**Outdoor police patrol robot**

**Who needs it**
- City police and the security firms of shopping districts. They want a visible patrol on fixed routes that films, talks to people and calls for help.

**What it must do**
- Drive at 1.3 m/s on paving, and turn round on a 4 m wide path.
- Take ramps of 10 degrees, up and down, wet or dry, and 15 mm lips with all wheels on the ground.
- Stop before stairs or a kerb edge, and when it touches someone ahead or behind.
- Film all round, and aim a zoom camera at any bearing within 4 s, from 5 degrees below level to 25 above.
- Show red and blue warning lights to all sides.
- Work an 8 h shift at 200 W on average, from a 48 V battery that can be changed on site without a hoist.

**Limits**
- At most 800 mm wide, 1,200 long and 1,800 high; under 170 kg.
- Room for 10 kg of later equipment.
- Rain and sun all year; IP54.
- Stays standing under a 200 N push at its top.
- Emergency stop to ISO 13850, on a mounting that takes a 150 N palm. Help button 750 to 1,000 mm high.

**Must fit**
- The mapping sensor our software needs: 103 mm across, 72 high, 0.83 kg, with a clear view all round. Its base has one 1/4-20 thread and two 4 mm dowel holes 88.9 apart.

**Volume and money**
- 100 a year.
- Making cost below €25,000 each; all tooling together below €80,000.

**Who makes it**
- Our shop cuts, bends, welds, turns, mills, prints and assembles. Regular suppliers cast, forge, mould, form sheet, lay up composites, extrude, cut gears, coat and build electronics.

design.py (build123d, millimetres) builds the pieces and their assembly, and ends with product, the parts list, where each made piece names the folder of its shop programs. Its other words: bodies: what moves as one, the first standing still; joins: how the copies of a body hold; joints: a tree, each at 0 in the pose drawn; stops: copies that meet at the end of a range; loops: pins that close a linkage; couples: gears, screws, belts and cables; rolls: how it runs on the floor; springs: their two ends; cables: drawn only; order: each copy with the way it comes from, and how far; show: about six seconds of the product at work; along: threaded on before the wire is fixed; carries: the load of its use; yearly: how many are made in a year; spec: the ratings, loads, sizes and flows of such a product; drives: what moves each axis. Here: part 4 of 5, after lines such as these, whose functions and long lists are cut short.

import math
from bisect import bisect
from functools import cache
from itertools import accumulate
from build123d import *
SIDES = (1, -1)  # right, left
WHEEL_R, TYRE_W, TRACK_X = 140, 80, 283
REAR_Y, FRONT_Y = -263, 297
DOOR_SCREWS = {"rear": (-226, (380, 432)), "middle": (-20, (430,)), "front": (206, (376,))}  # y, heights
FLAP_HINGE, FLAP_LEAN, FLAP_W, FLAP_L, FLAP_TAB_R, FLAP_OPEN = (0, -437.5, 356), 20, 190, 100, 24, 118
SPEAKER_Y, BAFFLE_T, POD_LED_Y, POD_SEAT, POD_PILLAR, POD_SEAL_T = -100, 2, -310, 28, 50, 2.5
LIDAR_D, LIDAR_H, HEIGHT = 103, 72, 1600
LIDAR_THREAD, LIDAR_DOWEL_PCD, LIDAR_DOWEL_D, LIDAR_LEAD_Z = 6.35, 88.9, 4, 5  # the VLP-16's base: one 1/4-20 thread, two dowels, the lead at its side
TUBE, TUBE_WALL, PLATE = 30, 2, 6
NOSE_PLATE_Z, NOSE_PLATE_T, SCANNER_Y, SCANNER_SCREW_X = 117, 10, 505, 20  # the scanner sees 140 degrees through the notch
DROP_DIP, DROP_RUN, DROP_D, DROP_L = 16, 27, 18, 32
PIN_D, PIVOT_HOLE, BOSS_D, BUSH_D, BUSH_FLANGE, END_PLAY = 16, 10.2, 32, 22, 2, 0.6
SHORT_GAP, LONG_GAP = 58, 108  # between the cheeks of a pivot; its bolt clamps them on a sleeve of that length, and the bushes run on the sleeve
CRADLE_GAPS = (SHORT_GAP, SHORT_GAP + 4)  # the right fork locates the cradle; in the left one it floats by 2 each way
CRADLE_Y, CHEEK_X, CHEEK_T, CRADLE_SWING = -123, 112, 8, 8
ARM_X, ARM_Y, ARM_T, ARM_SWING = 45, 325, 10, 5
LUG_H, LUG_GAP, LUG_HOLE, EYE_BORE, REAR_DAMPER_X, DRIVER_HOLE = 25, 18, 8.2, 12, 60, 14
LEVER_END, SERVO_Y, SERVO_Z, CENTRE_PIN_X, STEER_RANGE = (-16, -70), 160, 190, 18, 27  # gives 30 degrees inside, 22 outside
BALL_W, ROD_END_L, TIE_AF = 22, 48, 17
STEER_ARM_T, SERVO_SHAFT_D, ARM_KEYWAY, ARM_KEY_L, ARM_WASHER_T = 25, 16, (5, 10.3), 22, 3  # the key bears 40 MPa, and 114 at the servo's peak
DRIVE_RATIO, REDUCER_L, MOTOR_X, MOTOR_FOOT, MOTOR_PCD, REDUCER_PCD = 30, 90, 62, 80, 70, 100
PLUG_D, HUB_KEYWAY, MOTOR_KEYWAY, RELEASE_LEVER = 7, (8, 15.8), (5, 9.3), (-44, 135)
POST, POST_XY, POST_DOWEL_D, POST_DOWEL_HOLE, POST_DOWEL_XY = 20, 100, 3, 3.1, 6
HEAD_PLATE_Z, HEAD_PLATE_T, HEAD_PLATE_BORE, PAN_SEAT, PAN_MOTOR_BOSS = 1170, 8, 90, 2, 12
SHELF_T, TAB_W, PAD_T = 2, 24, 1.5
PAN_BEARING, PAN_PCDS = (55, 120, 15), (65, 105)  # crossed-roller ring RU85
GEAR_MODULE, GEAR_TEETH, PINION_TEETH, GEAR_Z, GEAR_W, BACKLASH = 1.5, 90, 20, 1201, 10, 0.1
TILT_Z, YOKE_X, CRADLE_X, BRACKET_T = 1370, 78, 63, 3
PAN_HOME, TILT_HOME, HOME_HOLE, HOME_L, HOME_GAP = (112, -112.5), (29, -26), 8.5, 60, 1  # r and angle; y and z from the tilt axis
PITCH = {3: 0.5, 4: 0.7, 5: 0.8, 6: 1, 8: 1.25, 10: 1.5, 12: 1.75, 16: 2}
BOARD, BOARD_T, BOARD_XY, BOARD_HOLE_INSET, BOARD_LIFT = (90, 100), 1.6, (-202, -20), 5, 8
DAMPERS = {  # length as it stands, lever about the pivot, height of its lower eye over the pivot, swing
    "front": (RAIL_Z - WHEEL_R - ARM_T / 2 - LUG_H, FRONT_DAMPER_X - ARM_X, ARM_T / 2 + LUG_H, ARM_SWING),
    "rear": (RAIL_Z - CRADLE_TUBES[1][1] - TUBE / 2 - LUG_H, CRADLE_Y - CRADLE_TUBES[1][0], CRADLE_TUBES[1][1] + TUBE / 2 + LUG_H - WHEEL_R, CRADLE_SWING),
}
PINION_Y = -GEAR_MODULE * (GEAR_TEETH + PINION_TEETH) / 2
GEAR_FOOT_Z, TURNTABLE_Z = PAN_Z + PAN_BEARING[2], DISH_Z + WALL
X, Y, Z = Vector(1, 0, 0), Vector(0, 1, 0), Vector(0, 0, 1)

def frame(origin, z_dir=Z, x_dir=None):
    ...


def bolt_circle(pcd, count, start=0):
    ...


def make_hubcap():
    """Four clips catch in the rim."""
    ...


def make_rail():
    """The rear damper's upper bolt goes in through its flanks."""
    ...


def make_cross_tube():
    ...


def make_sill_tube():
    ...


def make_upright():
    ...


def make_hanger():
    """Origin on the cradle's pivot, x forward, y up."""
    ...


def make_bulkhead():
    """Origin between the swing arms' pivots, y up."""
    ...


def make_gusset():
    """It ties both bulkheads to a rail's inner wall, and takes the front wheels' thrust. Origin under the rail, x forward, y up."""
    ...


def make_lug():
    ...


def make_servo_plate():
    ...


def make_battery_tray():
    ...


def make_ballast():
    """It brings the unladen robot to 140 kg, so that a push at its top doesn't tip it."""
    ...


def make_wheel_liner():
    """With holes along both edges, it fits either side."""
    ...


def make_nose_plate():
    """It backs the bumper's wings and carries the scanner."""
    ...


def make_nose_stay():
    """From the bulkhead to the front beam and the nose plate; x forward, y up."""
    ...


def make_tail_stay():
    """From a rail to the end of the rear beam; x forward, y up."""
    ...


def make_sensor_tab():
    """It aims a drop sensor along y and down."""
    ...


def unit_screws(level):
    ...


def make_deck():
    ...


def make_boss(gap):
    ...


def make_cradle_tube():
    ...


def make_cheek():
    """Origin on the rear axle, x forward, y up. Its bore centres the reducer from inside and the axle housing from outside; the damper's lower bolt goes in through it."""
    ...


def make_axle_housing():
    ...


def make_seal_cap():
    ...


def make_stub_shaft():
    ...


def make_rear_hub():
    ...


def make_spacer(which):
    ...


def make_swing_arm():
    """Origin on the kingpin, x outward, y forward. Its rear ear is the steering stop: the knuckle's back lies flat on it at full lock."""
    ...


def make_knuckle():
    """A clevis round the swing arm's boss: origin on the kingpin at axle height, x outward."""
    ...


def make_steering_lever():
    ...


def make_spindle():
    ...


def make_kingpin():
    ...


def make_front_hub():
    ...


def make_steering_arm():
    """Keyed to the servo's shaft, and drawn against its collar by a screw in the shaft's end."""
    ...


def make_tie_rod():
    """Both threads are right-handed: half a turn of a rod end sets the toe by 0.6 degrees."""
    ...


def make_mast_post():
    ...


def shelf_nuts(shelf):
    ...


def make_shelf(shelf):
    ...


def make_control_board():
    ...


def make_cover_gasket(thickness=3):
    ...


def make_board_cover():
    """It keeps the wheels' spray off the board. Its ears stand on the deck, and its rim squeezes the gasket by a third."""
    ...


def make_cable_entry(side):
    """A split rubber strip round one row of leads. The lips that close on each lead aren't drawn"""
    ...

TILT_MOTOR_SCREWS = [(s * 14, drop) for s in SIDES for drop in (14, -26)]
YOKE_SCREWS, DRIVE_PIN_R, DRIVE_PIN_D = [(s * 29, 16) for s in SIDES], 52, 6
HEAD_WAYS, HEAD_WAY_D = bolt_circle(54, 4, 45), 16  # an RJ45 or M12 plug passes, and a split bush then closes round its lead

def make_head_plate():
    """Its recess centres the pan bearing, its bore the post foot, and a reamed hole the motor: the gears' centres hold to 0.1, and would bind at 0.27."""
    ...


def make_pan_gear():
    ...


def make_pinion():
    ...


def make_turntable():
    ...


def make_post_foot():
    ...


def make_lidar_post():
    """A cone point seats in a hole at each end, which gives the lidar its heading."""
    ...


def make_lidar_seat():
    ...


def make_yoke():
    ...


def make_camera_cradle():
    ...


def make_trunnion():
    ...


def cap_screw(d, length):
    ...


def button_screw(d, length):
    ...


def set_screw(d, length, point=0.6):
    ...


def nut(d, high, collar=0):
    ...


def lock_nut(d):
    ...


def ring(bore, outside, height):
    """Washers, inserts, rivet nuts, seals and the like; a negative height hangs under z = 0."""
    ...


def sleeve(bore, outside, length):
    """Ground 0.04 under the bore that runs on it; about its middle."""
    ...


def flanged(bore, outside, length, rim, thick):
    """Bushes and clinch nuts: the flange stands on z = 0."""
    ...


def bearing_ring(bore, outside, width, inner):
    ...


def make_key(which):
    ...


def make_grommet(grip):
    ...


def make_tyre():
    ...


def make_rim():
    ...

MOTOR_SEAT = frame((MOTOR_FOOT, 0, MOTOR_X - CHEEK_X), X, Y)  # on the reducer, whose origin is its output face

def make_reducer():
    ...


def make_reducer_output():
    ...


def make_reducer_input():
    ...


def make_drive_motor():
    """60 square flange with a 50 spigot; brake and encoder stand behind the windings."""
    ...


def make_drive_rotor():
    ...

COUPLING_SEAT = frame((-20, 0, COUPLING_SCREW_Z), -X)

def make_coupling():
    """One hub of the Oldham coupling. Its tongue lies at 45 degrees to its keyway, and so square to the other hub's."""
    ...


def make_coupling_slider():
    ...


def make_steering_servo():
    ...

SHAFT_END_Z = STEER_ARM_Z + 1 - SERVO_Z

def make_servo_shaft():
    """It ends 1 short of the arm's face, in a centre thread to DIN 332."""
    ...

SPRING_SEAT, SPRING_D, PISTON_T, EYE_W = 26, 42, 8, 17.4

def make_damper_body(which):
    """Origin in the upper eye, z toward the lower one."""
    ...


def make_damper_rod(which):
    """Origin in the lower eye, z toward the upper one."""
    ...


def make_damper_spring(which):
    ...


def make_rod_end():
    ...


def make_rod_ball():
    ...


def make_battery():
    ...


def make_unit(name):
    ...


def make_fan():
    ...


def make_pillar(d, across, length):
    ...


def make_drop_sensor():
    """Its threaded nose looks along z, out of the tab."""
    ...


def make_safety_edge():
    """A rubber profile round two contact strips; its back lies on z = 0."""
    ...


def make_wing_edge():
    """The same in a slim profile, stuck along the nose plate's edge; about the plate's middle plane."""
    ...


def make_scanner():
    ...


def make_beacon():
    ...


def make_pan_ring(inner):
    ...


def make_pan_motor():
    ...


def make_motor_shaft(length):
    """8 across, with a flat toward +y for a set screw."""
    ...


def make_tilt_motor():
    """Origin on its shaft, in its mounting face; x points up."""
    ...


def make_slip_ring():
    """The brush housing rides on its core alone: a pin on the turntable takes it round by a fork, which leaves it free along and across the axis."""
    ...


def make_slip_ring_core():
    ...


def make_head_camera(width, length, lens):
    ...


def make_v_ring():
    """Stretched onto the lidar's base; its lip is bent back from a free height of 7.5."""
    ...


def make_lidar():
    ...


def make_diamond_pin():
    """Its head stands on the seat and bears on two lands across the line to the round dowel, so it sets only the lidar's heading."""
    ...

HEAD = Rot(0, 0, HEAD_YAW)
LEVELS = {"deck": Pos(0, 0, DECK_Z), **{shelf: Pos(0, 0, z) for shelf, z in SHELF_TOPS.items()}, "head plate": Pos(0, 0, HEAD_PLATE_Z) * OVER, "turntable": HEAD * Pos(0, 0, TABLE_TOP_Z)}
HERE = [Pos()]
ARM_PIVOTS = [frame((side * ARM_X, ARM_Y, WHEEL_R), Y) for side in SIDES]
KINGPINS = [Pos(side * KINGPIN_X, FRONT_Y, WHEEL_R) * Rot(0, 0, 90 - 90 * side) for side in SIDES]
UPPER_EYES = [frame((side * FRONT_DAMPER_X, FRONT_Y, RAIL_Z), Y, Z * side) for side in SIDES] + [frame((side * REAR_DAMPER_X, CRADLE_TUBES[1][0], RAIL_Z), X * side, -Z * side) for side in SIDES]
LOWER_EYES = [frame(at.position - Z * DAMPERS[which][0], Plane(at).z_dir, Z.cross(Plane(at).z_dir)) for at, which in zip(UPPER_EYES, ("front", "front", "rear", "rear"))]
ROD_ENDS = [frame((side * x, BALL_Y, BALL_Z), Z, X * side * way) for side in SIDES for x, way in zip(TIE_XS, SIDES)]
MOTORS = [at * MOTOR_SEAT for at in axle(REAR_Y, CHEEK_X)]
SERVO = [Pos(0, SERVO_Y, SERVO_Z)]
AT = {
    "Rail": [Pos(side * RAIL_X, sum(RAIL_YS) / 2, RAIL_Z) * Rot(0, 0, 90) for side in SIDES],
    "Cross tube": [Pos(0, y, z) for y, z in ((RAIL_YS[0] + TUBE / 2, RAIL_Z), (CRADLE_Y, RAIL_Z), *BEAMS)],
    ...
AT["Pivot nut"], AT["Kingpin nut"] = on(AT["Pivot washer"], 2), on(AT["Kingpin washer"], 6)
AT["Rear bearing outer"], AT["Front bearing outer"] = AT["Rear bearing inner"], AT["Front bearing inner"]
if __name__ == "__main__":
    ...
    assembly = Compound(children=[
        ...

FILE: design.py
        *[at * button_screw(4, 16) for at in AT["Rib screw"]],  # Rib screw
        *[at * make_beacon() for at in AT["Red beacon"]],  # Red beacon
        *[at * make_beacon() for at in AT["Blue beacon"]],  # Blue beacon
        *[at * nut(8, 4) for at in AT["Beacon nut"]],  # Beacon nut
        *[at * make_lidar() for at in AT["Lidar"]],  # Lidar

        *[at * ring(LIDAR_D - 8, LIDAR_D - 2, 41) for at in AT["Lidar window"]],  # Lidar window
        *[at * make_v_ring() for at in AT["V-ring"]],  # V-ring
        *[at * ring(0, LIDAR_DOWEL_D, 10) for at in AT["Lidar dowel"]],  # Lidar dowel
        *[at * make_diamond_pin() for at in AT["Diamond pin"]],  # Diamond pin
        *[at * ring(6.4, 17, 3) for at in AT["Lidar washer"]],  # Lidar washer
        *[at * cap_screw(LIDAR_THREAD, 15.9) for at in AT["Lidar screw"]],  # Lidar screw
        *[at * make_rim() for at in AT["Rim"]],  # Rim
        *[at * make_tyre() for at in AT["Tyre"]],  # Tyre
        *[at * cap_screw(8, 16) for at in AT["Wheel screw"]],  # Wheel screw
        *[at * make_hubcap() for at in AT["Hubcap"]],  # Hubcap
        *[at * make_rail() for at in AT["Rail"]],  # Rail
        *[at * make_cross_tube() for at in AT["Cross tube"]],  # Cross tube
        *[at * make_sill_tube() for at in AT["Sill tube"]],  # Sill tube
        *[at * make_upright() for at in AT["Upright"]],  # Upright
        *[at * make_hanger() for at in AT["Hanger"]],  # Hanger
        *[at * make_bulkhead() for at in AT["Bulkhead"]],  # Bulkhead
        *[at * make_gusset() for at in AT["Gusset"]],  # Gusset
        *[at * make_nose_plate() for at in AT["Nose plate"]],  # Nose plate
        *[at * make_nose_stay() for at in AT["Nose stay"]],  # Nose stay
        *[at * make_tail_stay() for at in AT["Tail stay"]],  # Tail stay
        *[at * make_sensor_tab() for at in AT["Sensor tab"]],  # Sensor tab
        *[at * make_lug() for at in AT["Lug"]],  # Lug
        *[at * make_servo_plate() for at in AT["Servo plate"]],  # Servo plate
        *[at * make_battery_tray() for at in AT["Battery tray"]],  # Battery tray
        *[at * make_ballast() for at in AT["Ballast"]],  # Ballast
        *[at * ring(8, 11, -16) for at in AT["Rivet nut M8"]],  # Rivet nut M8
        *[at * ring(6, 9, -14) for at in AT["Rivet nut M6"]],  # Rivet nut M6
        *[at * make_battery() for at in AT["Battery"]],  # Battery
        *[at * cap_screw(6, 16) for at in AT["Battery screw"]],  # Battery screw
        *[at * make_cheek() for at in AT["Cheek"]],  # Cheek
        *[at * make_cradle_tube() for at in AT["Cradle tube"]],  # Cradle tube
        *[at * make_boss(SHORT_GAP) for at in AT["Short boss"]],  # Short boss
        *[at * make_boss(LONG_GAP) for at in AT["Long boss"]],  # Long boss
        *[at * flanged(PIN_D + 0.03, BUSH_D + 0.045, 16, 28, BUSH_FLANGE) for at in AT["Pivot bush"]],  # Pivot bush
        *[at * sleeve(PIVOT_HOLE, PIN_D, CRADLE_GAPS[0]) for at in AT["Right cradle sleeve"]],  # Right cradle sleeve
        *[at * sleeve(PIVOT_HOLE, PIN_D, CRADLE_GAPS[1]) for at in AT["Left cradle sleeve"]],  # Left cradle sleeve
        *[at * sleeve(PIVOT_HOLE, PIN_D, LONG_GAP) for at in AT["Arm sleeve"]],  # Arm sleeve
        *[at * cap_screw(10, 90) for at in AT["Cradle pivot"]],  # Cradle pivot
        *[at * cap_screw(10, 140) for at in AT["Arm pivot"]],  # Arm pivot
        *[at * ring(10.5, 20, 2) for at in AT["Pivot washer"]],  # Pivot washer
        *[at * lock_nut(10) for at in AT["Pivot nut"]],  # Pivot nut
        *[at * make_axle_housing() for at in AT["Axle housing"]],  # Axle housing
        *[at * cap_screw(6, 30) for at in AT["Housing screw"]],  # Housing screw
        *[at * make_stub_shaft() for at in AT["Stub shaft"]],  # Stub shaft
        *[at * bearing_ring(25, 52, 15, True) for at in AT["Rear bearing inner"]],  # Rear bearing inner
        *[at * bearing_ring(25, 52, 15, False) for at in AT["Rear bearing outer"]],  # Rear bearing outer
        *[at * make_spacer("inner") for at in AT["Shaft sleeve"]],  # Shaft sleeve
        *[at * make_spacer("outer") for at in AT["Housing sleeve"]],  # Housing sleeve
        *[at * make_seal_cap() for at in AT["Seal cap"]],  # Seal cap
        *[at * ring(32, 45, 7) for at in AT["Lip seal"]],  # Lip seal
        *[at * cap_screw(4, 16) for at in AT["Seal cap screw"]],  # Seal cap screw
        *[at * make_key("hub") for at in AT["Hub key"]],  # Hub key
        *[at * make_key("coupling") for at in AT["Coupling key"]],  # Coupling key
        *[at * make_coupling() for at in AT["Coupling"]],  # Coupling
        *[at * make_coupling_slider() for at in AT["Coupling slider"]],  # Coupling slider
        *[at * set_screw(5, 10) for at in AT["Coupling screw"]],  # Coupling screw
        *[at * flanged(0, PLUG_D, 8, 11, 1.5) for at in AT["Housing plug"]],  # Housing plug
        *[at * make_rear_hub() for at in AT["Rear hub"]],  # Rear hub
        *[at * ring(17, 40, 6) for at in AT["Hub washer"]],  # Hub washer
        *[at * lock_nut(16) for at in AT["Hub nut"]],  # Hub nut
        *[at * make_reducer() for at in AT["Reducer"]],  # Reducer
        *[at * make_reducer_output() for at in AT["Reducer output"]],  # Reducer output
        *[at * make_reducer_input() for at in AT["Reducer input"]],  # Reducer input
        *[at * make_drive_motor() for at in AT["Drive motor"]],  # Drive motor
        *[at * make_drive_rotor() for at in AT["Drive rotor"]],  # Drive rotor
        *[at * cap_screw(5, 16) for at in AT["Motor screw"]],  # Motor screw
        *[at * make_swing_arm() for at in AT["Swing arm"]],  # Swing arm
        *[at * make_knuckle() for at in AT["Knuckle"]],  # Knuckle
        *[at * make_kingpin() for at in AT["Kingpin"]],  # Kingpin
        *[at * ring(13, 30, 6) for at in AT["Kingpin washer"]],  # Kingpin washer
        *[at * lock_nut(12) for at in AT["Kingpin nut"]],  # Kingpin nut
        *[at * set_screw(5, 10) for at in AT["Knuckle set screw"]],  # Knuckle set screw
        *[at * make_steering_lever() for at in AT["Steering lever"]],  # Steering lever
        *[at * cap_screw(6, 16) for at in AT["Lever screw"]],  # Lever screw
        *[at * make_spindle() for at in AT["Spindle"]],  # Spindle
        *[at * make_front_hub() for at in AT["Front hub"]],  # Front hub
        *[at * bearing_ring(20, 47, 14, True) for at in AT["Front bearing inner"]],  # Front bearing inner
        *[at * bearing_ring(20, 47, 14, False) for at in AT["Front bearing outer"]],  # Front bearing outer
        *[at * make_spacer("front") for at in AT["Spindle spacer"]],  # Spindle spacer
        *[at * make_spacer("nut") for at in AT["Spindle washer"]],  # Spindle washer
        *[at * make_steering_servo() for at in AT["Steering servo"]],  # Steering servo
        *[at * make_servo_shaft() for at in AT["Servo shaft"]],  # Servo shaft
        *[at * cap_screw(5, 16) for at in AT["Servo screw"]],  # Servo screw
        *[at * make_steering_arm() for at in AT["Steering arm"]],  # Steering arm
        *[at * ring(5.5, 24, ARM_WASHER_T) for at in AT["Arm washer"]],  # Arm washer
        *[at * cap_screw(5, 16) for at in AT["Arm screw"]],  # Arm screw
        *[at * make_tie_rod() for at in AT["Tie rod"]],  # Tie rod
        *[at * make_rod_end() for at in AT["Rod end"]],  # Rod end
        *[at * make_rod_ball() for at in AT["Rod end ball"]],  # Rod end ball
        *[at * nut(10, 5) for at in AT["Jam nut"]],  # Jam nut
        *[at * cap_screw(10, 45) for at in AT["Inner tie bolt"]],  # Inner tie bolt
        *[at * make_spacer("tie") for at in AT["Tie spacer"]],  # Tie spacer
        *[at * cap_screw(10, 70) for at in AT["Outer tie bolt"]],  # Outer tie bolt
        *[at * lock_nut(10) for at in AT["Tie bolt nut"]],  # Tie bolt nut
        *[at * make_damper_body("front") for at in AT["Front damper"]],  # Front damper
        *[at * make_damper_rod("front") for at in AT["Front damper rod"]],  # Front damper rod
        *[at * make_damper_spring("front") for at in AT["Front spring"]],  # Front spring
        *[at * make_damper_body("rear") for at in AT["Rear damper"]],  # Rear damper
        *[at * make_damper_rod("rear") for at in AT["Rear damper rod"]],  # Rear damper rod
        *[at * make_damper_spring("rear") for at in AT["Rear spring"]],  # Rear spring
        *[at * sleeve(LUG_HOLE, EYE_BORE, LUG_GAP) for at in AT["Damper sleeve"]],  # Damper sleeve
        *[at * cap_screw(8, 45) for at in AT["Damper bolt"]],  # Damper bolt
        *[at * lock_nut(8) for at in AT["Damper nut"]],  # Damper nut
        *[at * make_wheel_liner() for at in AT["Wheel liner"]],  # Wheel liner
        *[at * cap_screw(6, 16) for at in AT["Liner screw"]],  # Liner screw
        *[at * make_safety_edge() for at in AT["Safety edge"]],  # Safety edge
        *[at * make_wing_edge() for at in AT["Wing edge"]],  # Wing edge
        *[at * make_scanner() for at in AT["Scanner"]],  # Scanner
        *[at * cap_screw(4, 16) for at in AT["Scanner screw"]],  # Scanner screw
        *[at * make_drop_sensor() for at in AT["Drop sensor"]],  # Drop sensor
        *[at * nut(DROP_D, 4) for at in AT["Drop sensor nut"]],  # Drop sensor nut
        *[at * make_deck() for at in AT["Deck"]],  # Deck
        *[at * cap_screw(8, 20) for at in AT["Deck screw"]],  # Deck screw
        *[at * make_grommet(PLATE) for at in AT["Deck grommet"]],  # Deck grommet
        *[at * make_mast_post() for at in AT["Mast post"]],  # Mast post
        *[at * ring(0, POST_DOWEL_D, 10) for at in AT["Post dowel"]],  # Post dowel
        *[at * cap_screw(8, 25) for at in AT["Post screw"]],  # Post screw
        *[at * make_unit("Servo driver") for at in AT["Servo driver"]],  # Servo driver
        *[at * make_unit("Converter") for at in AT["Converter"]],  # Converter
        *[at * make_unit("Safety relay") for at in AT["Safety relay"]],  # Safety relay
        *[at * make_unit("Contactor") for at in AT["Contactor"]],  # Contactor
        *[at * make_unit("Precharge relay") for at in AT["Precharge relay"]],  # Precharge relay
        *[at * make_unit("Fuse box") for at in AT["Fuse box"]],  # Fuse box
        *[at * make_unit("Harness socket") for at in AT["Harness socket"]],  # Harness socket
        *[at * make_unit("Computer") for at in AT["Computer"]],  # Computer
        *[at * make_unit("Recorder") for at in AT["Recorder"]],  # Recorder
        *[at * make_unit("Network switch") for at in AT["Network switch"]],  # Network switch
        *[at * make_unit("Router") for at in AT["Router"]],  # Router
        *[at * make_unit("Amplifier") for at in AT["Amplifier"]],  # Amplifier
        *[at * make_unit("Navigation unit") for at in AT["Navigation unit"]],  # Navigation unit
        *[at * make_unit("Fuse block") for at in AT["Fuse block"]],  # Fuse block
        *[at * make_unit("Lidar interface") for at in AT["Lidar interface"]],  # Lidar interface
        *[at * make_unit("Pan driver") for at in AT["Pan driver"]],  # Pan driver
        *[at * make_unit("Tilt driver") for at in AT["Tilt driver"]],  # Tilt driver
        *[at * cap_screw(4, 8) for at in AT["Unit screw"]],  # Unit screw
        *[at * make_control_board() for at in AT["Control board"]],  # Control board
        *[at * make_pillar(3, 5.5, BOARD_LIFT) for at in AT["Board spacer"]],  # Board spacer
        *[at * cap_screw(3, 6) for at in AT["Board screw"]],  # Board screw
        *[at * make_cover_gasket() for at in AT["Cover gasket"]],  # Cover gasket
        *[at * make_board_cover() for at in AT["Board cover"]],  # Board cover
        *[at * make_cable_entry(1) for at in AT["Inner cable entry"]],  # Inner cable entry
        *[at * make_cable_entry(-1) for at in AT["Outer cable entry"]],  # Outer cable entry
        *[at * cap_screw(4, 12) for at in AT["Cover screw"]],  # Cover screw
        *[at * make_shelf("lower") for at in AT["Lower shelf"]],  # Lower shelf
        *[at * make_shelf("upper") for at in AT["Upper shelf"]],  # Upper shelf
        *[at * cap_screw(5, 25) for at in AT["Shelf screw"]],  # Shelf screw
        *[at * make_grommet(SHELF_T) for at in AT["Shelf grommet"]],  # Shelf grommet
        *[at * flanged(4, 5.4, 0.9, 7.9, 2) for at in AT["Clinch nut M4"]],  # Clinch nut M4
        *[at * flanged(5, 6.4, 0.9, 8.7, 2) for at in AT["Clinch nut M5"]],  # Clinch nut M5
        *[at * make_fan() for at in AT["Fan"]],  # Fan
        *[at * cap_screw(4, 20) for at in AT["Fan screw"]],  # Fan screw
        *[at * make_head_plate() for at in AT["Head plate"]],  # Head plate
        *[at * make_pan_motor() for at in AT["Pan motor"]],  # Pan motor
        *[at * make_motor_shaft(GEAR_Z + GEAR_W - HEAD_PLATE_Z) for at in AT["Pan motor shaft"]],  # Pan motor shaft
        *[at * cap_screw(3, 14) for at in AT["Pan motor screw"]],  # Pan motor screw
        *[at * make_pinion() for at in AT["Pinion"]],  # Pinion
        *[at * set_screw(4, 6) for at in AT["Pinion set screw"]],  # Pinion set screw
        *[at * make_pan_ring(False) for at in AT["Pan bearing outer"]],  # Pan bearing outer
        *[at * make_pan_ring(True) for at in AT["Pan bearing inner"]],  # Pan bearing inner
        *[at * cap_screw(5, 20) for at in AT["Pan bearing screw"]],  # Pan bearing screw
        *[at * make_pan_gear() for at in AT["Pan gear"]],  # Pan gear
        *[at * make_turntable() for at in AT["Turntable"]],  # Turntable
        *[at * cap_screw(5, 50) for at in AT["Gear screw"]],  # Gear screw
        *[at * make_slip_ring() for at in AT["Slip ring"]],  # Slip ring
        *[at * make_slip_ring_core() for at in AT["Slip ring core"]],  # Slip ring core
        *[at * set_screw(4, 6) for at in AT["Core set screw"]],  # Core set screw
        *[at * flanged(14, 19, 6, 25, 1.5) for at in AT["Post bush"]],  # Post bush
        *[at * flanged(14, HEAD_WAY_D, 9, 17.8, 1) for at in AT["Cable bush"]],  # Cable bush
        *[at * ring(0, DRIVE_PIN_D, 20) for at in AT["Drive pin"]],  # Drive pin
        *[at * ring(0, 8, -HOME_L) for at in AT["Home sensor"]],  # Home sensor
        *[at * nut(8, 4) for at in AT["Home sensor nut"]],  # Home sensor nut
        *[at * cap_screw(5, 8) for at in AT["Home flag"]],  # Home flag
        *[at * make_yoke() for at in AT["Yoke"]],  # Yoke
        *[at * cap_screw(4, 8) for at in AT["Yoke screw"]],  # Yoke screw
        *[at * make_tilt_motor() for at in AT["Tilt motor"]],  # Tilt motor
        *[at * make_motor_shaft(17.5) for at in AT["Tilt motor shaft"]],  # Tilt motor shaft
        *[at * cap_screw(3, 8) for at in AT["Tilt motor screw"]],  # Tilt motor screw
        *[at * flanged(8.05, 12.08, BRACKET_T, 16, 2.8) for at in AT["Tilt bush"]],  # Tilt bush
        *[at * ring(0, 8, 20) for at in AT["Tilt pin"]],  # Tilt pin
        *[at * make_trunnion() for at in AT["Trunnion"]],  # Trunnion
        *[at * cap_screw(3, 10) for at in AT["Trunnion screw"]],  # Trunnion screw
        *[at * set_screw(4, 10) for at in AT["Trunnion set screw"]],  # Trunnion set screw
        *[at * make_camera_cradle() for at in AT["Camera cradle"]],  # Camera cradle
        *[at * make_head_camera(48, 80, 42) for at in AT["Zoom camera"]],  # Zoom camera
        *[at * make_head_camera(40, 56, 30) for at in AT["Wide camera"]],  # Wide camera
        *[at * cap_screw(3, 8) for at in AT["Head camera screw"]],  # Head camera screw
        *[at * make_post_foot() for at in AT["Post foot"]],  # Post foot
        *[at * make_lidar_post() for at in AT["Lidar post"]],  # Lidar post
        *[at * make_lidar_seat() for at in AT["Lidar seat"]],  # Lidar seat
        *[at * set_screw(5, 8, 1.85) for at in AT["Post set screw"]],  # Post set screw
    ])


# ---------------------------------------------------------------- pieces

STEEL, STRONG_STEEL, ALUMINIUM, SHEET = "mild steel S235", "structural steel S355", "aluminium 6061-T6", "aluminium 5052-H32"
WHITE, NAVY, SILVER, POWDER, BLACK, RED = "#f7f7fa paint", "#25244a paint", "#d3d5da paint", "black paint", "black plastic", "#b3141f plastic"
PUCK, WHEEL = "16-line lidar puck VLP-16, 103 x 72, 12 V", "wheel 280 x 80 with foam-filled tyre, 4 x 100, pilot 60"
DRIVE_MOTOR = "brushless servo motor 48 V 400 W 3000 rpm, 1024-line encoder, 2 N m spring brake with hand release, IP65"
REDUCER = "right-angle planetary reducer 90 mm, 30:1"
STEERING_SERVO = "servo motor 48 V 100 W with 50:1 planetary gearbox and absolute encoder, IP65"
ROD_END = "sealed rod end M10 with wide ball"
COUPLING = "keyed Oldham coupling 40 x 50, bores 20, 50 N m, peak 100, offset 0.5"
REAR_BEARING, FRONT_BEARING = "sealed ball bearing 6205-2RS, 25 x 52 x 15", "sealed ball bearing 6204-2RS, 20 x 47 x 14"
HEAD_DRIVER = "CAN motor driver 24 V 2 A with encoder and home inputs"
FRONT_DAMPER = "coil-over damper 157 x 24 with bump stops and adjustable seat, spring 30 N/mm FREE 107"
REAR_DAMPER = "coil-over damper 220 x 60 with bump stops and adjustable seat, spring 3.4 N/mm FREE 174"
PAN_MOTOR, TILT_GEARMOTOR = "planetary gear motor 24 V 45 rpm 1 N m with encoder", "self-locking worm gear motor 24 V 5 rpm 1 N m with encoder"
PAN_RING, SLIP_RING = "crossed-roller bearing 55 x 120 x 15, both rings tapped", "through-bore slip ring 25 mm on its own bearings, 8 ways of 5 A and two Ethernet channels"
PANEL_THREAD = [{"male": True, "d": 22, "pitch": 1, "from": [0, 0, 0], "to": [0, 0, -14]}]


def thread(d, depth, spot=(0, 0), z=0, male=False, pitch=None, at=Pos()):
    ends = [list((at * Pos(*spot, level)).position) for level in (z, z + depth)]
    return {"male": male, "d": d, "pitch": pitch or PITCH[d], "from": ends[0], "to": ends[1]}


def made(material, finish):
    return {"material": material, "finish": finish}


def bought(name, finish=None, grams=None, threads=None, material=None):
    return {key: value for key, value in dict(bought=name, finish=finish, grams=grams, threads=threads, material=material).items() if value}


def pillar(d, length, grams):
    return bought(f"hexagon spacer M{d} x {length}, male and female", "brass", grams, [thread(d, -d - 2, male=True), thread(d, -2 * d, z=length)])


def ground_sleeve(bore, outside, length, grams):
    return bought(f"hardened and ground spacer sleeve {bore} x {outside} x {length}", "steel", grams)


REDUCER_THREADS = [thread(6, -15, spot) for spot in bolt_circle(REDUCER_PCD, 4, 45)] + [thread(5, -12, spot, at=MOTOR_SEAT) for spot in bolt_circle(MOTOR_PCD, 4, 45)]
RETURNS = {cover: [f"{hand} {end} {cover} return" for hand in ("Right", "Left") for end in ("rear", "front")] for cover in ("shell", "door")}
PIECES = {
    "Base shell": made("ASA", WHITE),
    "Right door": made("ASA", WHITE),
    "Left door": made("ASA", WHITE),
    **{name: bought("self-adhesive white EPDM arch strip 30 x 2, 0.3 m", WHITE, 22, material="rubber EPDM") for name in RETURNS["shell"] + RETURNS["door"]},
    "Right rear bracket": made("PA12", BLACK),
    "Right middle bracket": made("PA12", BLACK),
    "Right front bracket": made("PA12", BLACK),
    "Left rear bracket": made("PA12", BLACK),
    "Left middle bracket": made("PA12", BLACK),
    "Left front bracket": made("PA12", BLACK),
    "Bracket insert": bought("INSERT M6x8"),
    "Bracket screw": bought("ISO4762 M6x16"),
    "Door washer": bought("EPDM sealing washer 6 x 14 x 1", "#c9cbd0 plastic", material="rubber EPDM"),
    "Door screw": bought("ISO7380 M6x12", "#8d8f96 paint"),
    "Sill": made(SHEET, NAVY),
    "Sill screw": bought("ISO7380 M6x16"),
    "Rear bumper": made("PA12", NAVY),
    "Front bumper": made("PA12", "black paint"),
    "Right bumper wing": made("PA12", "black paint"),
    "Left bumper wing": made("PA12", "black paint"),
    "Nose strip": bought("self-adhesive EPDM trim strip 10 x 2, 0.3 m", SILVER, 7, material="rubber EPDM"),
    "Right tail lens": made("resin", RED),
    "Left tail lens": made("resin", RED),
    "Right tail reflector": made("PA12", SILVER),
    "Left tail reflector": made("PA12", SILVER),
    "Tail LED": bought("red LED module 12 V 2 W on heat sink", "red plastic", 16),
    "Right headlamp lens": made("resin", "clear"),
    "Left headlamp lens": made("resin", "clear"),
    "Right headlamp reflector": made("PA12", SILVER),
    "Left headlamp reflector": made("PA12", SILVER),
    "Headlamp LED": bought("white LED module 12 V 3 W on heat sink", "white plastic", 16),
    "Socket box": made("PA12", WHITE),
    "Flap": made("PA12", WHITE),
    "Flap pin": bought("stainless hinge pin 5 x 200", "stainless steel", 31),
    "Flap magnet": bought("MAGNET 10x1.5"),
    "Isolator": bought("key switch 22 mm, off, on and sprung reset, 60 V 3 A, IP67", "red plastic", 70, PANEL_THREAD),
    "Charging socket": bought("keyed charging socket 60 V 15 A with pilot contact, IP67", BLACK, 50, PANEL_THREAD),
    "Brake release": bought("turn-to-lock pull knob 22 mm for two Bowden cables", "yellow plastic", 80, PANEL_THREAD),
    "Panel nut": bought("panel nut M22 x 1", BLACK, 3, [thread(22, 5, pitch=1)]),
    "Tower front": made("ASA", WHITE),
    "Tower rear": made("ASA", WHITE),
    "Skin screw": bought("ISO7380 M5x12", "#8d8f96 paint"),
    "Skin pad": bought("self-adhesive EPDM washer 5.5 x 16 x 1.5", "black rubber", 1, material="rubber EPDM"),
    "Seam block": made("PA12", BLACK),
    "Seam insert": bought("INSERT M5x7"),
    "Lower seam strip": bought("self-adhesive EPDM lip strip 16 x 2, 0.11 m", "black rubber", 4, material="rubber EPDM"),
    "Upper seam strip": bought("self-adhesive EPDM lip strip 16 x 2, 0.08 m", "black rubber", 3, material="rubber EPDM"),
    "Front foot trim": bought("self-adhesive EPDM trim strip 20 x 2, 1.1 m", NAVY, 57, material="rubber EPDM"),
    "Rear foot trim": bought("self-adhesive EPDM trim strip 20 x 2, 1.0 m", NAVY, 52, material="rubber EPDM"),
    "Front collar trim": bought("self-adhesive EPDM trim strip 20 x 2, 1.4 m", NAVY, 73, material="rubber EPDM"),
    "Rear collar trim": bought("self-adhesive EPDM trim strip 20 x 2, 0.7 m", NAVY, 36, material="rubber EPDM"),
    "Stop button": bought("emergency stop button 22 mm, 2 NC", "#d8443c plastic", 90, PANEL_THREAD),
    "Help button": bought("lit help button 22 mm, 1 NO", "#f2a20c plastic", 90, PANEL_THREAD),
    "Sonar": bought("ultrasonic sensor 19 mm, 12 V, RS-485", "#dcdee2 plastic", 20),
    "Microphone": bought("microphone module with membrane", BLACK, 10),
    "Light sensor": bought("potted daylight sensor 6 mm", BLACK, 2),
    "Pod": made("ASA", NAVY),
    **{f"{hand} pod seal": bought("self-adhesive EPDM foam seal 10 x 2.5, 1.2 m", "black rubber", 4, material="foam") for hand in ("Right", "Left")},
    "Pod lens": made("resin", RED),
    "Pod LED": bought("red LED strip module 12 V 1 W", "white plastic", 8),
    "Speaker baffle": made(SHEET, "#202022 aluminium"),
    "Speaker": bought("waterproof speaker 66 mm 8 ohm", BLACK, 130),
    "Pod insert": bought("INSERT M4x6"),
    "Pod pillar": pillar(4, POD_PILLAR, 17),
    "Pod screw": bought("ISO4762 M4x8"),
    "Bezel": {**made(ALUMINIUM, "aluminium"), "inside": "dark grey paint"},
    "Lens glass": bought("toughened glass disc 56 x 2", "clear", 12, material="glass"),
    "Body camera": bought("night-vision board camera 12 V 2 W, 38 x 38, M12 lens", BLACK, 45),
    "Body camera screw": bought("ISO4762 M3x8"),
    "Neck ring": made("ASA", BLACK),
    "Neck seal": bought("self-adhesive EPDM foam seal 12 x 12, 1.2 m", "black rubber", 23, material="foam"),
    "Neck wiper": bought("self-adhesive flocked EPDM lip seal 3 x 4, 1.2 m", "black rubber", 10, material="rubber EPDM"),
    "Neck screw": bought("ISO7380 M4x10"),
    "Head dish": made("ASA", WHITE),
    "Hood gasket": bought("self-adhesive EPDM foam seal 5 x 3, 1.3 m", "white rubber", 3, material="foam"),
    "Lamp ring": made("ASA", NAVY),
    "Dome": made("ASA", WHITE),
    "Visor": made("PC", "#0c1016 plastic"),
    "Crown": made("PA12", NAVY),
    "Reflective band": {**bought("self-adhesive retroreflective tape 32 mm", "#f6d51a plastic", 12), "flexible": True},
    "Head rib": made("PA12", BLACK),
    "Rib insert": bought("INSERT M4x6"),
    "Rib screw": bought("ISO7380 M4x16"),
    "Red beacon": bought("red LED flasher 12 V 1 W", "#d3202a plastic", 25, [thread(8, -12, male=True)]),
    "Blue beacon": bought("blue LED flasher 12 V 1 W", "#1c62d6 plastic", 25, [thread(8, -12, male=True)]),
    "Beacon nut": bought("ISO4035 M8"),
    "Lidar": bought(PUCK, "aluminium", 760, [thread(LIDAR_THREAD, 7.1, pitch=1.27)]),
    "Lidar window": bought(PUCK, "#12262a plastic", 70),
    "V-ring": bought("low V-ring seal, 6 high, for shafts of 98 to 105", "black rubber", 9, material="rubber EPDM"),
    "Lidar dowel": bought("ISO2338 4x10"),
    "Lidar washer": bought("heavy washer DIN 7349 6.4 x 17 x 3", "zinc steel", 5),
    "Lidar screw": bought("socket cap screw 1/4-20 x 5/8", "zinc steel", 6, [thread(LIDAR_THREAD, -15.9, male=True, pitch=1.27)]),
    "Rim": bought(WHEEL, "aluminium", 950, material="aluminium A356"),
    "Tyre": bought(WHEEL, "black rubber", 1900, material="rubber NR"),
    "Wheel screw": bought("ISO4762 M8x16"),
    "Hubcap": made("ABS", SILVER),
    "Rail": made(STEEL, POWDER),
    "Cross tube": made(STEEL, POWDER),
    "Sill tube": made(STEEL, POWDER),
    "Upright": made(STEEL, POWDER),
    "Hanger": made(STEEL, POWDER),
    "Bulkhead": made(STEEL, POWDER),
    "Gusset": made(STEEL, POWDER),
    "Nose plate": made(STEEL, POWDER),
    "Nose stay": made(STEEL, POWDER),
    "Tail stay": made(STEEL, POWDER),
    "Sensor tab": made(STEEL, POWDER),
    "Lug": made(STEEL, POWDER),
    "Servo plate": made(STEEL, POWDER),
    "Battery tray": made(STEEL, POWDER),
    "Ballast": made(STEEL, POWDER),
    "Rivet nut M8": bought("flush rivet nut M8", "zinc steel", 6, [thread(8, -16)]),
    "Rivet nut M6": bought("flush rivet nut M6", "zinc steel", 4, [thread(6, -14)]),
    "Battery": bought("LiFePO4 battery pack 48 V 40 Ah with BMS protection, thermistor, 63 A fuse, remote disconnect and fused charge port, IP67", "black paint", 18000),
    "Battery screw": bought("ISO4762 M6x16"),
    "Cheek": made(STRONG_STEEL, POWDER),
    "Cradle tube": made(STEEL, POWDER),
    "Short boss": made(STEEL, POWDER),
    "Long boss": made(STEEL, POWDER),
    "Pivot bush": bought("flanged sintered bronze bush 16 x 22 x 16", "bronze", 26, material="sintered bronze"),
    "Right cradle sleeve": ground_sleeve(PIVOT_HOLE, PIN_D, CRADLE_GAPS[0], 54),
    "Left cradle sleeve": ground_sleeve(PIVOT_HOLE, PIN_D, CRADLE_GAPS[1], 58),
    "Arm sleeve": ground_sleeve(PIVOT_HOLE, PIN_D, LONG_GAP, 100),
    "Cradle pivot": bought("ISO4762 M10x90"),
    "Arm pivot": bought("ISO4762 M10x140"),
    "Pivot washer": bought("ISO7089 M10"),
    "Pivot nut": bought("ISO7040 M10"),
    "Axle housing": made(ALUMINIUM, "#202022 aluminium"),
    "Housing screw": bought("ISO4762 M6x30"),
    "Stub shaft": made("steel C45", "zinc steel"),
    "Rear bearing inner": bought(REAR_BEARING, "steel", 50),
    "Rear bearing outer": bought(REAR_BEARING, "steel", 80),
    "Shaft sleeve": made("stainless steel 304", "stainless steel"),
    "Housing sleeve": made(ALUMINIUM, "aluminium"),
    "Seal cap": made(ALUMINIUM, "aluminium"),
    "Lip seal": bought("radial shaft seal 32 x 45 x 7", "black rubber", 10, material="rubber NBR"),
    "Seal cap screw": bought("ISO4762 M4x16"),
    "Hub key": bought("parallel key DIN 6885 A 8 x 7 x 22", "steel", 9),
    "Coupling key": bought("parallel key DIN 6885 A 6 x 6 x 22", "steel", 6),
    "Coupling": bought(COUPLING, "steel", 145, [thread(5, -10, at=COUPLING_SEAT)]),
    "Coupling slider": bought(COUPLING, "bronze", 50),
    "Coupling screw": bought("ISO4026 M5x10"),
    "Housing plug": bought("rubber blanking plug 7", "black rubber", material="rubber EPDM"),
    "Rear hub": made("steel C45", "zinc steel"),
    "Hub washer": bought("heavy washer DIN 7349 17 x 40 x 6", "zinc steel", 48),
    "Hub nut": bought("ISO7040 M16"),
    "Reducer": bought(REDUCER, "black paint", 3100, REDUCER_THREADS),
    "Reducer output": bought(REDUCER, "steel", 900),
    "Reducer input": bought(REDUCER, "steel", 200),
    "Drive motor": bought(DRIVE_MOTOR, "black paint", 1400),
    "Drive rotor": bought(DRIVE_MOTOR, "steel", 400),
    "Motor screw": bought("ISO4762 M5x16"),
    "Swing arm": made(STRONG_STEEL, POWDER),
    "Knuckle": made("steel C45", "zinc steel"),
    "Kingpin": made("alloy steel 42CrMo4", "zinc steel"),
    "Kingpin washer": bought("heavy washer DIN 7349 13 x 30 x 6", "zinc steel", 27),
    "Kingpin nut": bought("ISO7040 M12"),
    "Knuckle set screw": bought("ISO4026 M5x10"),
    "Steering lever": made(STRONG_STEEL, "zinc steel"),
    "Lever screw": bought("ISO4762 M6x16"),
    "Spindle": made("alloy steel 42CrMo4", "zinc steel"),
    "Front hub": made("steel C45", "zinc steel"),
    "Front bearing inner": bought(FRONT_BEARING, "steel", 40),
    "Front bearing outer": bought(FRONT_BEARING, "steel", 66),
    "Spindle spacer": made("stainless steel 304", "stainless steel"),
    "Spindle washer": made("stainless steel 304", "stainless steel"),
    "Steering servo": bought(STEERING_SERVO, "black paint", 1400, [thread(5, 12, spot) for spot in bolt_circle(54, 4, 45)]),
    "Servo shaft": bought(STEERING_SERVO, "steel", 170, [thread(5, 15, z=SHAFT_END_Z)]),
    "Servo screw": bought("ISO4762 M5x16"),
    "Steering arm": made(STRONG_STEEL, "zinc steel"),
    "Arm washer": bought("shaft end washer 5.5 x 24 x 3", "zinc steel", 10),
    "Arm screw": bought("ISO4762 M5x16"),
    "Tie rod": made("free-cutting steel 11SMnPb30", "zinc steel"),
    "Rod end": bought(ROD_END, "zinc steel", 50, [{"male": True, "d": 10, "pitch": PITCH[10], "from": [18, 0, 0], "to": [ROD_END_L, 0, 0]}]),
    "Rod end ball": bought(ROD_END, "steel", 20),
    "Jam nut": bought("ISO4035 M10"),
    "Inner tie bolt": bought("ISO4762 M10x45"),
    "Tie spacer": made("stainless steel 304", "stainless steel"),
    "Outer tie bolt": bought("ISO4762 M10x70"),
    "Tie bolt nut": bought("ISO7040 M10"),
    "Front damper": bought(FRONT_DAMPER, "black paint", 220),
    "Front damper rod": bought(FRONT_DAMPER, "chrome", 110),
    "Front spring": bought(FRONT_DAMPER, POWDER, 240, material="spring steel"),
    "Rear damper": bought(REAR_DAMPER, "black paint", 240),
    "Rear damper rod": bought(REAR_DAMPER, "chrome", 150),
    "Rear spring": bought(REAR_DAMPER, POWDER, 120, material="spring steel"),
    "Damper sleeve": ground_sleeve(LUG_HOLE, EYE_BORE, LUG_GAP, 8),
    "Damper bolt": bought("ISO4762 M8x45"),
    "Damper nut": bought("ISO7040 M8"),
    "Wheel liner": made(SHEET, POWDER),
    "Liner screw": bought("ISO4762 M6x16"),
    "Safety edge": bought("self-adhesive safety edge 20 x 8, 0.24 m, four-wire, IP67", "black rubber", 40, material="rubber EPDM"),
    "Wing edge": bought("self-adhesive safety edge 10 x 8, 0.1 m, four-wire, IP67", "black rubber", 10, material="rubber EPDM"),
    "Scanner": bought("2D lidar scanner 12 V, IP65", BLACK, 250, [thread(4, 8, (side * SCANNER_SCREW_X, 0)) for side in SIDES]),
    "Scanner screw": bought("ISO4762 M4x16"),
    "Drop sensor": bought("laser distance sensor M18, 12 V, RS-485, 2 m, 10 ms, IP67", BLACK, 35, [thread(DROP_D, 10, z=-BRACKET_T, male=True, pitch=1)]),
    "Drop sensor nut": bought("sensor nut M18 x 1", "zinc steel", 8, [thread(DROP_D, 4, pitch=1)]),
    "Deck": made(SHEET, POWDER),
    "Deck screw": bought("ISO4762 M8x20"),
    "Deck grommet": bought("rubber grommet 32 x 6", "black rubber", 5, material="rubber EPDM"),
    "Mast post": made(ALUMINIUM, "aluminium"),
    "Post dowel": bought("ISO2338 3x10"),
    "Post screw": bought("ISO4762 M8x25"),
    "Servo driver": bought("CAN servo driver 48 V 15 A, 30 A peak, with brake output, IP65", "black paint", 450),
    "Converter": bought("DC converter 48 V to 24 V 5 A and 12 V 15 A, fused outputs, IP65", "aluminium", 650),
    "Safety relay": bought("two-channel safety relay 24 V for two stop buttons and safety edges, with monitored reset, contactor feedback and CAN, IP65", "yellow plastic", 300),
    "Contactor": bought("DC contactor 100 A with mirror contact, 24 V coil, IP65", BLACK, 400),
    "Precharge relay": bought("precharge relay 24 V with 47 ohm 25 W resistor, IP65", BLACK, 90),
    "Fuse box": bought("fuse box with return bar, 50 A main fuse, 20 A and 10 A branch fuses, IP65", BLACK, 250),
    "Harness socket": bought("junction block with eight keyed M8 sockets, IP67", BLACK, 80),
    "Computer": bought("fanless computer 12 V 45 W", "dark grey paint", 1900),
    "Recorder": bought("video recorder 12 V with 12 V supply for four cameras", "dark grey paint", 450),
    "Network switch": bought("PoE network switch 12 V", "dark grey paint", 350),
    "Router": bought("4G and Wi-Fi router 12 V with four antennas", "dark grey paint", 400),
    "Amplifier": bought("audio amplifier 12 V", "black paint", 200),
    "Navigation unit": bought("satellite receiver 12 V with inertial unit", "dark grey paint", 150),
    "Fuse block": bought("fuse block 12 V, four 3 A fuses", BLACK, 90),
    "Lidar interface": bought("lidar interface box 12 V with screw terminals", BLACK, 80),
    "Pan driver": bought(HEAD_DRIVER, "black paint", 80),
    "Tilt driver": bought(HEAD_DRIVER, "black paint", 80),
    "Unit screw": bought("ISO4762 M4x8"),
    "Control board": made("FR4", "green plastic"),
    "Board spacer": pillar(3, BOARD_LIFT, 2),
    "Board screw": bought("ISO4762 M3x6"),
    "Cover gasket": bought("self-adhesive EPDM foam seal 3 x 3, 0.4 m", "black rubber", 1, material="foam"),
    "Board cover": made("PA12", BLACK),
    "Inner cable entry": bought("split rubber cable grommet 12 x 82, six leads of 4 to 5", "black rubber", 7, material="rubber EPDM"),
    "Outer cable entry": bought("split rubber cable grommet 12 x 82, six leads of 3 to 4", "black rubber", 7, material="rubber EPDM"),
    "Cover screw": bought("ISO4762 M4x12"),
    "Lower shelf": made(SHEET, "aluminium"),
    "Upper shelf": made(SHEET, "aluminium"),
    "Shelf screw": bought("ISO4762 M5x25"),
    "Shelf grommet": bought("rubber grommet 32 x 2", "black rubber", 4, material="rubber EPDM"),
    "Clinch nut M4": bought("CLINCH M4"),
    "Clinch nut M5": bought("CLINCH M5"),
    "Fan": bought("fan 60 x 15, 12 V 2 W, with finger guards", BLACK, 45),
    "Fan screw": bought("ISO4762 M4x20"),
    "Head plate": made(ALUMINIUM, "aluminium"),
    "Pan motor": bought(PAN_MOTOR, "steel", 280, [thread(3, -7, spot) for spot in bolt_circle(31, 2)]),
    "Pan motor shaft": bought(PAN_MOTOR, "steel", 20),
    "Pan motor screw": bought("ISO4762 M3x14"),
    "Pinion": made("brass C360", "brass"),
    "Pinion set screw": bought("ISO4026 M4x6"),
    "Pan bearing outer": bought(PAN_RING, "steel", 640, [thread(5, PAN_BEARING[2], spot) for spot in bolt_circle(PAN_PCDS[1], 8)]),
    "Pan bearing inner": bought(PAN_RING, "steel", 360, [thread(5, PAN_BEARING[2], spot) for spot in bolt_circle(PAN_PCDS[0], 8)]),
    "Pan bearing screw": bought("ISO4762 M5x20"),
    "Pan gear": made(ALUMINIUM, "aluminium"),
    "Turntable": made(SHEET, "aluminium"),
    "Gear screw": bought("ISO4762 M5x50"),
    "Slip ring": bought(SLIP_RING, BLACK, 250),
    "Slip ring core": bought(SLIP_RING, "aluminium", 150, [thread(4, -6.4, at=frame((0, 19, 45), Y))]),
    "Core set screw": bought("ISO4026 M4x6"),
    "Post bush": bought("split rubber cable bush 14 x 19 x 6", "black rubber", material="rubber EPDM"),
    "Cable bush": bought("split rubber cable bush 14 x 16 x 9", "black rubber", material="rubber EPDM"),
    "Drive pin": bought("ISO2338 6x20"),
    "Home sensor": bought("all-metal inductive sensor M8 x 60, 24 V, range 2", "stainless steel", 18, [thread(8, -HOME_L, male=True, pitch=1)]),
    "Home sensor nut": bought("ISO4035 M8x1"),
    "Home flag": bought("ISO4762 M5x8"),
    "Yoke": made(SHEET, "aluminium"),
    "Yoke screw": bought("ISO4762 M4x8"),
    "Tilt motor": bought(TILT_GEARMOTOR, "steel", 340, [thread(3, -7, (drop, s)) for s, drop in TILT_MOTOR_SCREWS]),
    "Tilt motor shaft": bought(TILT_GEARMOTOR, "steel", 15),
    "Tilt motor screw": bought("ISO4762 M3x8"),
    "Tilt bush": bought("flanged plastic bush 8 x 12 x 3", "white plastic", 1, material="acetal (POM)"),
    "Tilt pin": bought("ISO2338 8x20"),
    "Trunnion": made(ALUMINIUM, "aluminium"),
    "Trunnion screw": bought("ISO4762 M3x10"),
    "Trunnion set screw": bought("ISO4026 M4x10"),
    "Camera cradle": made(SHEET, "aluminium"),
    "Zoom camera": bought("zoom network camera, PoE 7 W", BLACK, 260, [thread(3, 7, spot) for spot in bolt_circle(30, 2, 90)]),
    "Wide camera": bought("low-light wide-angle network camera, PoE 4 W", BLACK, 110, [thread(3, 7, spot) for spot in bolt_circle(30, 2, 90)]),
    "Head camera screw": bought("ISO4762 M3x8"),
    "Post foot": made(ALUMINIUM, "aluminium"),
    "Lidar post": made(ALUMINIUM, "aluminium"),
    "Lidar seat": made(ALUMINIUM, "aluminium"),
    "Diamond pin": bought("hardened diamond locating pin, shank 3 p6 x 5, head 4 x 5", "steel", 0.5),
    "Post set screw": bought("cone-point set screw ISO 4027 M5 x 8", "zinc steel", 1, [thread(5, -6, male=True)]),
}
for piece_name, piece in PIECES.items():
    if "bought" not in piece:
        piece["folder"] = piece_name.lower().replace(" ", "_")


def every(*names):
    return [f"{name}-{k + 1}" for name in names for k in range(len(AT.get(name, HERE)))]


def some(name, *numbers):
    return [f"{name}-{k}" for k in numbers]


def share(k, of, *names):
    """The k-th of so many equal shares of each piece's copies, from 1."""
    return [copy for name in names for copy in every(name)[(k - 1) * len(AT[name]) // of:k * len(AT[name]) // of]]


# ---------------------------------------------------------------- bodies and joints

HANDS = {1: "right", 2: "left"}

WHEELS = {1: "right rear wheel", 2: "left rear wheel", 3: "right front wheel", 4: "left front wheel"}
STRUTS = {1: ("front", 1), 2: ("front", 2), 3: ("rear", 1), 4: ("rear", 2)}
UNIT_SCREWS = dict(zip(LEVELS, (every("Unit screw")[end - len(unit_screws(level)):end] for level, end in zip(LEVELS, accumulate(len(unit_screws(level)) for level in LEVELS)))))

BODIES = {
    "chassis": [],
    "cradle": every("Cheek", "Cradle tube", "Axle housing", "Housing screw", "Housing plug", "Rear bearing outer", "Housing sleeve", "Seal cap", "Lip seal", "Seal cap screw", "Reducer", "Drive motor", "Motor screw")
    + some("Short boss", 1, 2) + some("Pivot bush", 1, 2, 3, 4) + share(4, 4, "Lug", "Damper sleeve", "Damper bolt", "Damper nut"),
    "steering arm": every("Servo shaft", "Steering arm", "Arm washer", "Arm screw", "Inner tie bolt") + some("Rod end ball", 1, 3),
    "head": every("Pan bearing inner", "Pan gear", "Turntable", "Gear screw", "Slip ring", "Drive pin", "Home flag", "Tilt driver", "Yoke", "Yoke screw", "Tilt motor", "Tilt motor screw", "Tilt bush",
                  "Head dish", "Hood gasket", "Lamp ring", "Dome", "Visor", "Crown", "Reflective band", "Head rib", "Rib insert", "Rib screw", "Red beacon", "Blue beacon", "Beacon nut")
    + share(2, 2, "Home sensor", "Home sensor nut") + UNIT_SCREWS["turntable"],
    "pinion": every("Pan motor shaft", "Pinion", "Pinion set screw"),
    "cameras": every("Tilt motor shaft", "Tilt pin", "Trunnion", "Trunnion screw", "Trunnion set screw", "Camera cradle", "Zoom camera", "Wide camera", "Head camera screw"),
    "flap": ["Flap-1", "Flap magnet-2"],
}


def hinge(name, parent, child, at, axis, **more):
    return {"name": name, "type": "hinge", "on": parent, "moves": child, "at": list(at), "axis": list(axis), **more}


JOINTS = [
    hinge("rear suspension", "chassis", "cradle", (0, CRADLE_Y, WHEEL_R), -X, range=[-CRADLE_SWING, CRADLE_SWING]),
    hinge("steering", "chassis", "steering arm", SERVO[0].position, Z, range=[-STEER_RANGE, STEER_RANGE]),
    hinge("head pan", "chassis", "head", (0, 0, GEAR_FOOT_Z), Z),  # endless, on a slip ring
    hinge("pan pinion", "chassis", "pinion", (0, PINION_Y, HEAD_PLATE_Z), Z),
    hinge("camera tilt", "head", "cameras", (0, 0, TILT_Z), Plane(HEAD).x_dir, range=[-10, 30]),
    hinge("flap", "chassis", "flap", FLAP_HINGE, -X, range=[0, FLAP_OPEN], holds_by="hand"),
]
STOPS = [{"joint": "flap", "at": angle, "between": ["Flap-1", "Socket box-1"]} for angle in (0, FLAP_OPEN)]
COUPLES = [{"follows": "pan pinion", "drive": "head pan", "ratio": -GEAR_TEETH / PINION_TEETH, "between": ["Pinion-1", "Pan gear-1"]}]
LOOPS, SPRINGS = [], []

for k, hand in HANDS.items():
    arm, knuckle, tie, rotor, way = f"{hand} swing arm", f"{hand} knuckle", f"{hand} tie rod", f"{hand} rotor", SIDES[k - 1]
    BODIES[arm] = share(k, 2, "Swing arm", "Long boss") + some("Short boss", k + 2) + share(k + 2, 6, "Pivot bush") + share(k + 4, 6, "Pivot bush") + share(k + 4, 8, "Lug", "Damper sleeve", "Damper bolt", "Damper nut")
    BODIES[knuckle] = (share(k, 2, "Knuckle", "Kingpin", "Steering lever", "Lever screw", "Spindle", "Front bearing inner", "Spindle spacer", "Spindle washer", "Knuckle set screw", "Tie spacer", "Outer tie bolt", "Tie bolt nut")
                       + share(k, 2, "Kingpin washer", "Kingpin nut") + some("Hub nut", k + 2) + some("Rod end ball", 2 * k))
    BODIES[tie] = share(k, 2, "Tie rod", "Rod end", "Jam nut")
    BODIES[rotor] = share(k, 2, "Drive rotor", "Reducer input")
    BODIES[WHEELS[k]] = (share(k, 4, "Rim", "Tyre", "Wheel screw", "Hubcap", "Hub nut")
                         + share(k, 2, "Stub shaft", "Rear bearing inner", "Shaft sleeve", "Hub key", "Coupling key", "Coupling", "Coupling slider", "Coupling screw", "Rear hub", "Hub washer", "Reducer output"))
    BODIES[WHEELS[k + 2]] = share(k + 2, 4, "Rim", "Tyre", "Wheel screw", "Hubcap") + share(k, 2, "Front hub", "Front bearing outer")
    JOINTS += [
        hinge(WHEELS[k], "cradle", WHEELS[k], (way * TRACK_X, REAR_Y, WHEEL_R), -X),
        hinge(rotor, "cradle", rotor, MOTORS[k - 1].position, Z),
        hinge(f"{hand} suspension", "chassis", arm, ARM_PIVOTS[k - 1].position, -Y * way, range=[-ARM_SWING, ARM_SWING]),
        hinge(f"{hand} kingpin", arm, knuckle, KINGPINS[k - 1].position, Z),
        hinge(WHEELS[k + 2], knuckle, WHEELS[k + 2], (way * TRACK_X, FRONT_Y, WHEEL_R), -X),
        hinge(tie, "steering arm", tie, ROD_ENDS[2 * k - 2].position, Z, type="ball"),
    ]
    LOOPS.append({"between": [tie, knuckle], "type": "ball", "at": list(ROD_ENDS[2 * k - 1].position), "axis": list(Z)})
    COUPLES.append({"follows": rotor, "drive": WHEELS[k], "ratio": way * DRIVE_RATIO, "between": [f"Reducer input-{k}", f"Reducer output-{k}"], "unit": True})

for n, (which, k) in STRUTS.items():
    strut, name, top, foot = f"{HANDS[k]} {which} damper", which.capitalize(), UPPER_EYES[n - 1], LOWER_EYES[n - 1]
    carrier, joint = (f"{HANDS[k]} swing arm", f"{HANDS[k]} suspension") if which == "front" else ("cradle", "rear suspension")
    BODIES[strut], BODIES[strut + " rod"] = [f"{name} damper-{k}", f"{name} spring-{k}"], [f"{name} damper rod-{k}"]
    JOINTS += [hinge(strut, "chassis", strut, top.position, Plane(top).z_dir), hinge(strut + " rod", strut, strut + " rod", foot.position, Z, type="slide")]
    LOOPS.append({"between": [strut + " rod", carrier], "at": list(foot.position), "axis": list(Plane(foot).z_dir)})
    SPRINGS.append({"copy": f"{name} spring-{k}", "from": [strut, list(top.position - Z * SPRING_SEAT)], "to": [strut + " rod", list(foot.position + Z * SPRING_SEAT)]})
    STOPS += [{"joint": joint, "at": way * DAMPERS[which][3], "between": [f"{name} damper rod-{k}", f"{name} damper-{k}"]} for way in SIDES]


# ---------------------------------------------------------------- joins

def joined(kind, first, second):
    """Joins two lists of copies in order; the shorter one is spread evenly over the longer. A name stands for all its copies."""
    first, second = (every(item) if isinstance(item, str) else item for item in (first, second))
    count = max(len(first), len(second))
    return [[first[k * len(first) // count], second[k * len(second) // count], kind] for k in range(count)]


BRACKETS = [f"{hand} {which} bracket-1" for hand in ("Right", "Left") for which in DOOR_SCREWS]
LAMP_NAMES = [f"{hand} {which}" for which in ("tail", "headlamp") for hand in ("Right", "Left")]
LENSES, REFLECTORS, LAMP_LEDS = [f"{lamp} lens-1" for lamp in LAMP_NAMES], [f"{lamp} reflector-1" for lamp in LAMP_NAMES], every("Tail LED", "Headlamp LED")
NOSE_BARS = every("Front bumper", "Right bumper wing", "Left bumper wing", "Nose strip")
HALVES, SHELF_COPIES = every("Tower front", "Tower rear"), every("Lower shelf", "Upper shelf")
BEAM_COPIES, POD_SEALS, SEAM_SEALS = share(2, 2, "Cross tube"), every("Right pod seal", "Left pod seal"), every("Lower seam strip", "Upper seam strip")
TRIMS = [f"{end} {which} trim-1" for end in ("Front", "Rear") for which in ("foot", "collar")]
LOWER_NUTS = len(shelf_nuts("lower"))
SHELF_NUTS = [every("Clinch nut M4")[:LOWER_NUTS] + some("Clinch nut M5", 1, 2, 3, 4, 9, 10, 13, 14), every("Clinch nut M4")[LOWER_NUTS:] + some("Clinch nut M5", 5, 6, 7, 8, 11, 12, 15, 16)]
SHELF_PADS = [some("Skin pad", 1, 2, 5, 6), some("Skin pad", 3, 4, 7, 8)]

# Screws and set screws in tapped metal are set with medium thread locker; nuts on pivots and hubs lock themselves.
JOINS = [
    # MIG fillet welds, in a jig; each fork and pair of lugs is welded with a spacer of its sleeve's length bolted in
    *joined("weld", every("Nose stay", "Nose plate"), ["Bulkhead-2"]), *joined("weld", "Nose stay", "Nose plate"), *joined("weld", "Tail stay", "Rail"),
    *joined("weld", every("Nose stay", "Tail stay"), BEAM_COPIES), *joined("weld", "Sensor tab", BEAM_COPIES),
    *joined("weld", share(1, 2, "Cross tube"), ["Rail-1"]), *joined("weld", share(1, 2, "Cross tube"), ["Rail-2"]), *joined("weld", "Bulkhead", ["Rail-1"]), *joined("weld", "Bulkhead", ["Rail-2"]),
    *joined("weld", "Gusset", "Rail"), *joined("weld", "Gusset", ["Bulkhead-1"]), *joined("weld", "Gusset", ["Bulkhead-2"]),
    *joined("weld", "Upright", "Rail"), *joined("weld", "Upright", ["Sill tube-2"]), *joined("weld", "Upright", "Servo plate"), *joined("weld", "Battery tray", "Sill tube"), *joined("weld", "Ballast", "Sill tube"),
    *joined("weld", "Hanger", ["Rail-1", "Rail-2", "Cross tube-2", "Cross tube-2"]), *joined("weld", "Hanger", ["Sill tube-1"]),
    *joined("weld", "Lug", ["Rail-1", "Rail-2", "Cross tube-1", "Cross tube-1", "Swing arm-1", "Swing arm-2", "Cradle tube-2", "Cradle tube-2"]),
    *joined("weld", "Cradle tube", ["Cheek-1"]), *joined("weld", "Cradle tube", ["Cheek-2"]), *joined("weld", "Short boss", every("Cheek", "Swing arm")), *joined("weld", "Long boss", "Swing arm"),
    # Rivet nuts, clinch nuts, lip seals, blanking plugs and cable bushes have the sizes of their holes, without bulge, oversize or knurl
    *joined("crimp", "Rivet nut M8", "Rail"), *joined("crimp", "Rivet nut M6", every("Sill tube", "Rail", "Sill tube")),
    *joined("press", "Pivot bush", every("Short boss", "Long boss")), *joined("press", "Lip seal", "Seal cap"), *joined("press", "Rear bearing inner", "Stub shaft"),
    *joined("press", "Front bearing outer", "Front hub"), *joined("press", "Housing plug", "Axle housing"), *joined("snap", "Hubcap", "Rim"),
    *joined("press", SHELF_NUTS[0], "Lower shelf"), *joined("press", SHELF_NUTS[1], "Upper shelf"), *joined("press", every("Cable bush", "Post bush"), "Post foot"),
    # Dowels are m6, in reamed holes
    *joined("press", "Post dowel", "Mast post"), *joined("press", every("Lidar dowel", "Diamond pin"), "Lidar seat"), *joined("press", "Drive pin", "Turntable"),
    # Knurled inserts are melted in, not pressed cold
    *joined("press", "Bracket insert", BRACKETS + [BRACKETS[k] for k in (0, 0, 1, 2, 3, 3, 4, 5)]), *joined("press", "Seam insert", "Seam block"),
    *joined("press", "Pod insert", "Pod"), *joined("press", "Rib insert", "Head rib"),
    # Rubber and acetal, drawn with their oversize
    *joined("press", every("Inner cable entry", "Outer cable entry"), "Board cover"),
    *joined("press", "Tilt bush", ["Yoke-2"]), *joined("press", "V-ring", "Lidar"),
    # Methacrylate adhesive on the covers; polyurethane sealant round lamps, sensors, bezels and glass; strips, pads and foam stick by their own backing
    *joined("glue", BRACKETS + LENSES + NOSE_BARS + every("Rear bumper", "Socket box"), "Base shell"), *joined("glue", REFLECTORS, LENSES), *joined("glue", LAMP_LEDS, REFLECTORS),
    *joined("glue", "Flap magnet", every("Socket box", "Flap")), *joined("glue", every("Seam block", "Microphone", "Light sensor") + SEAM_SEALS, "Tower front"),
    *joined("glue", TRIMS, HALVES), *joined("glue", SHELF_PADS[0] + SHELF_PADS[1], SHELF_COPIES),
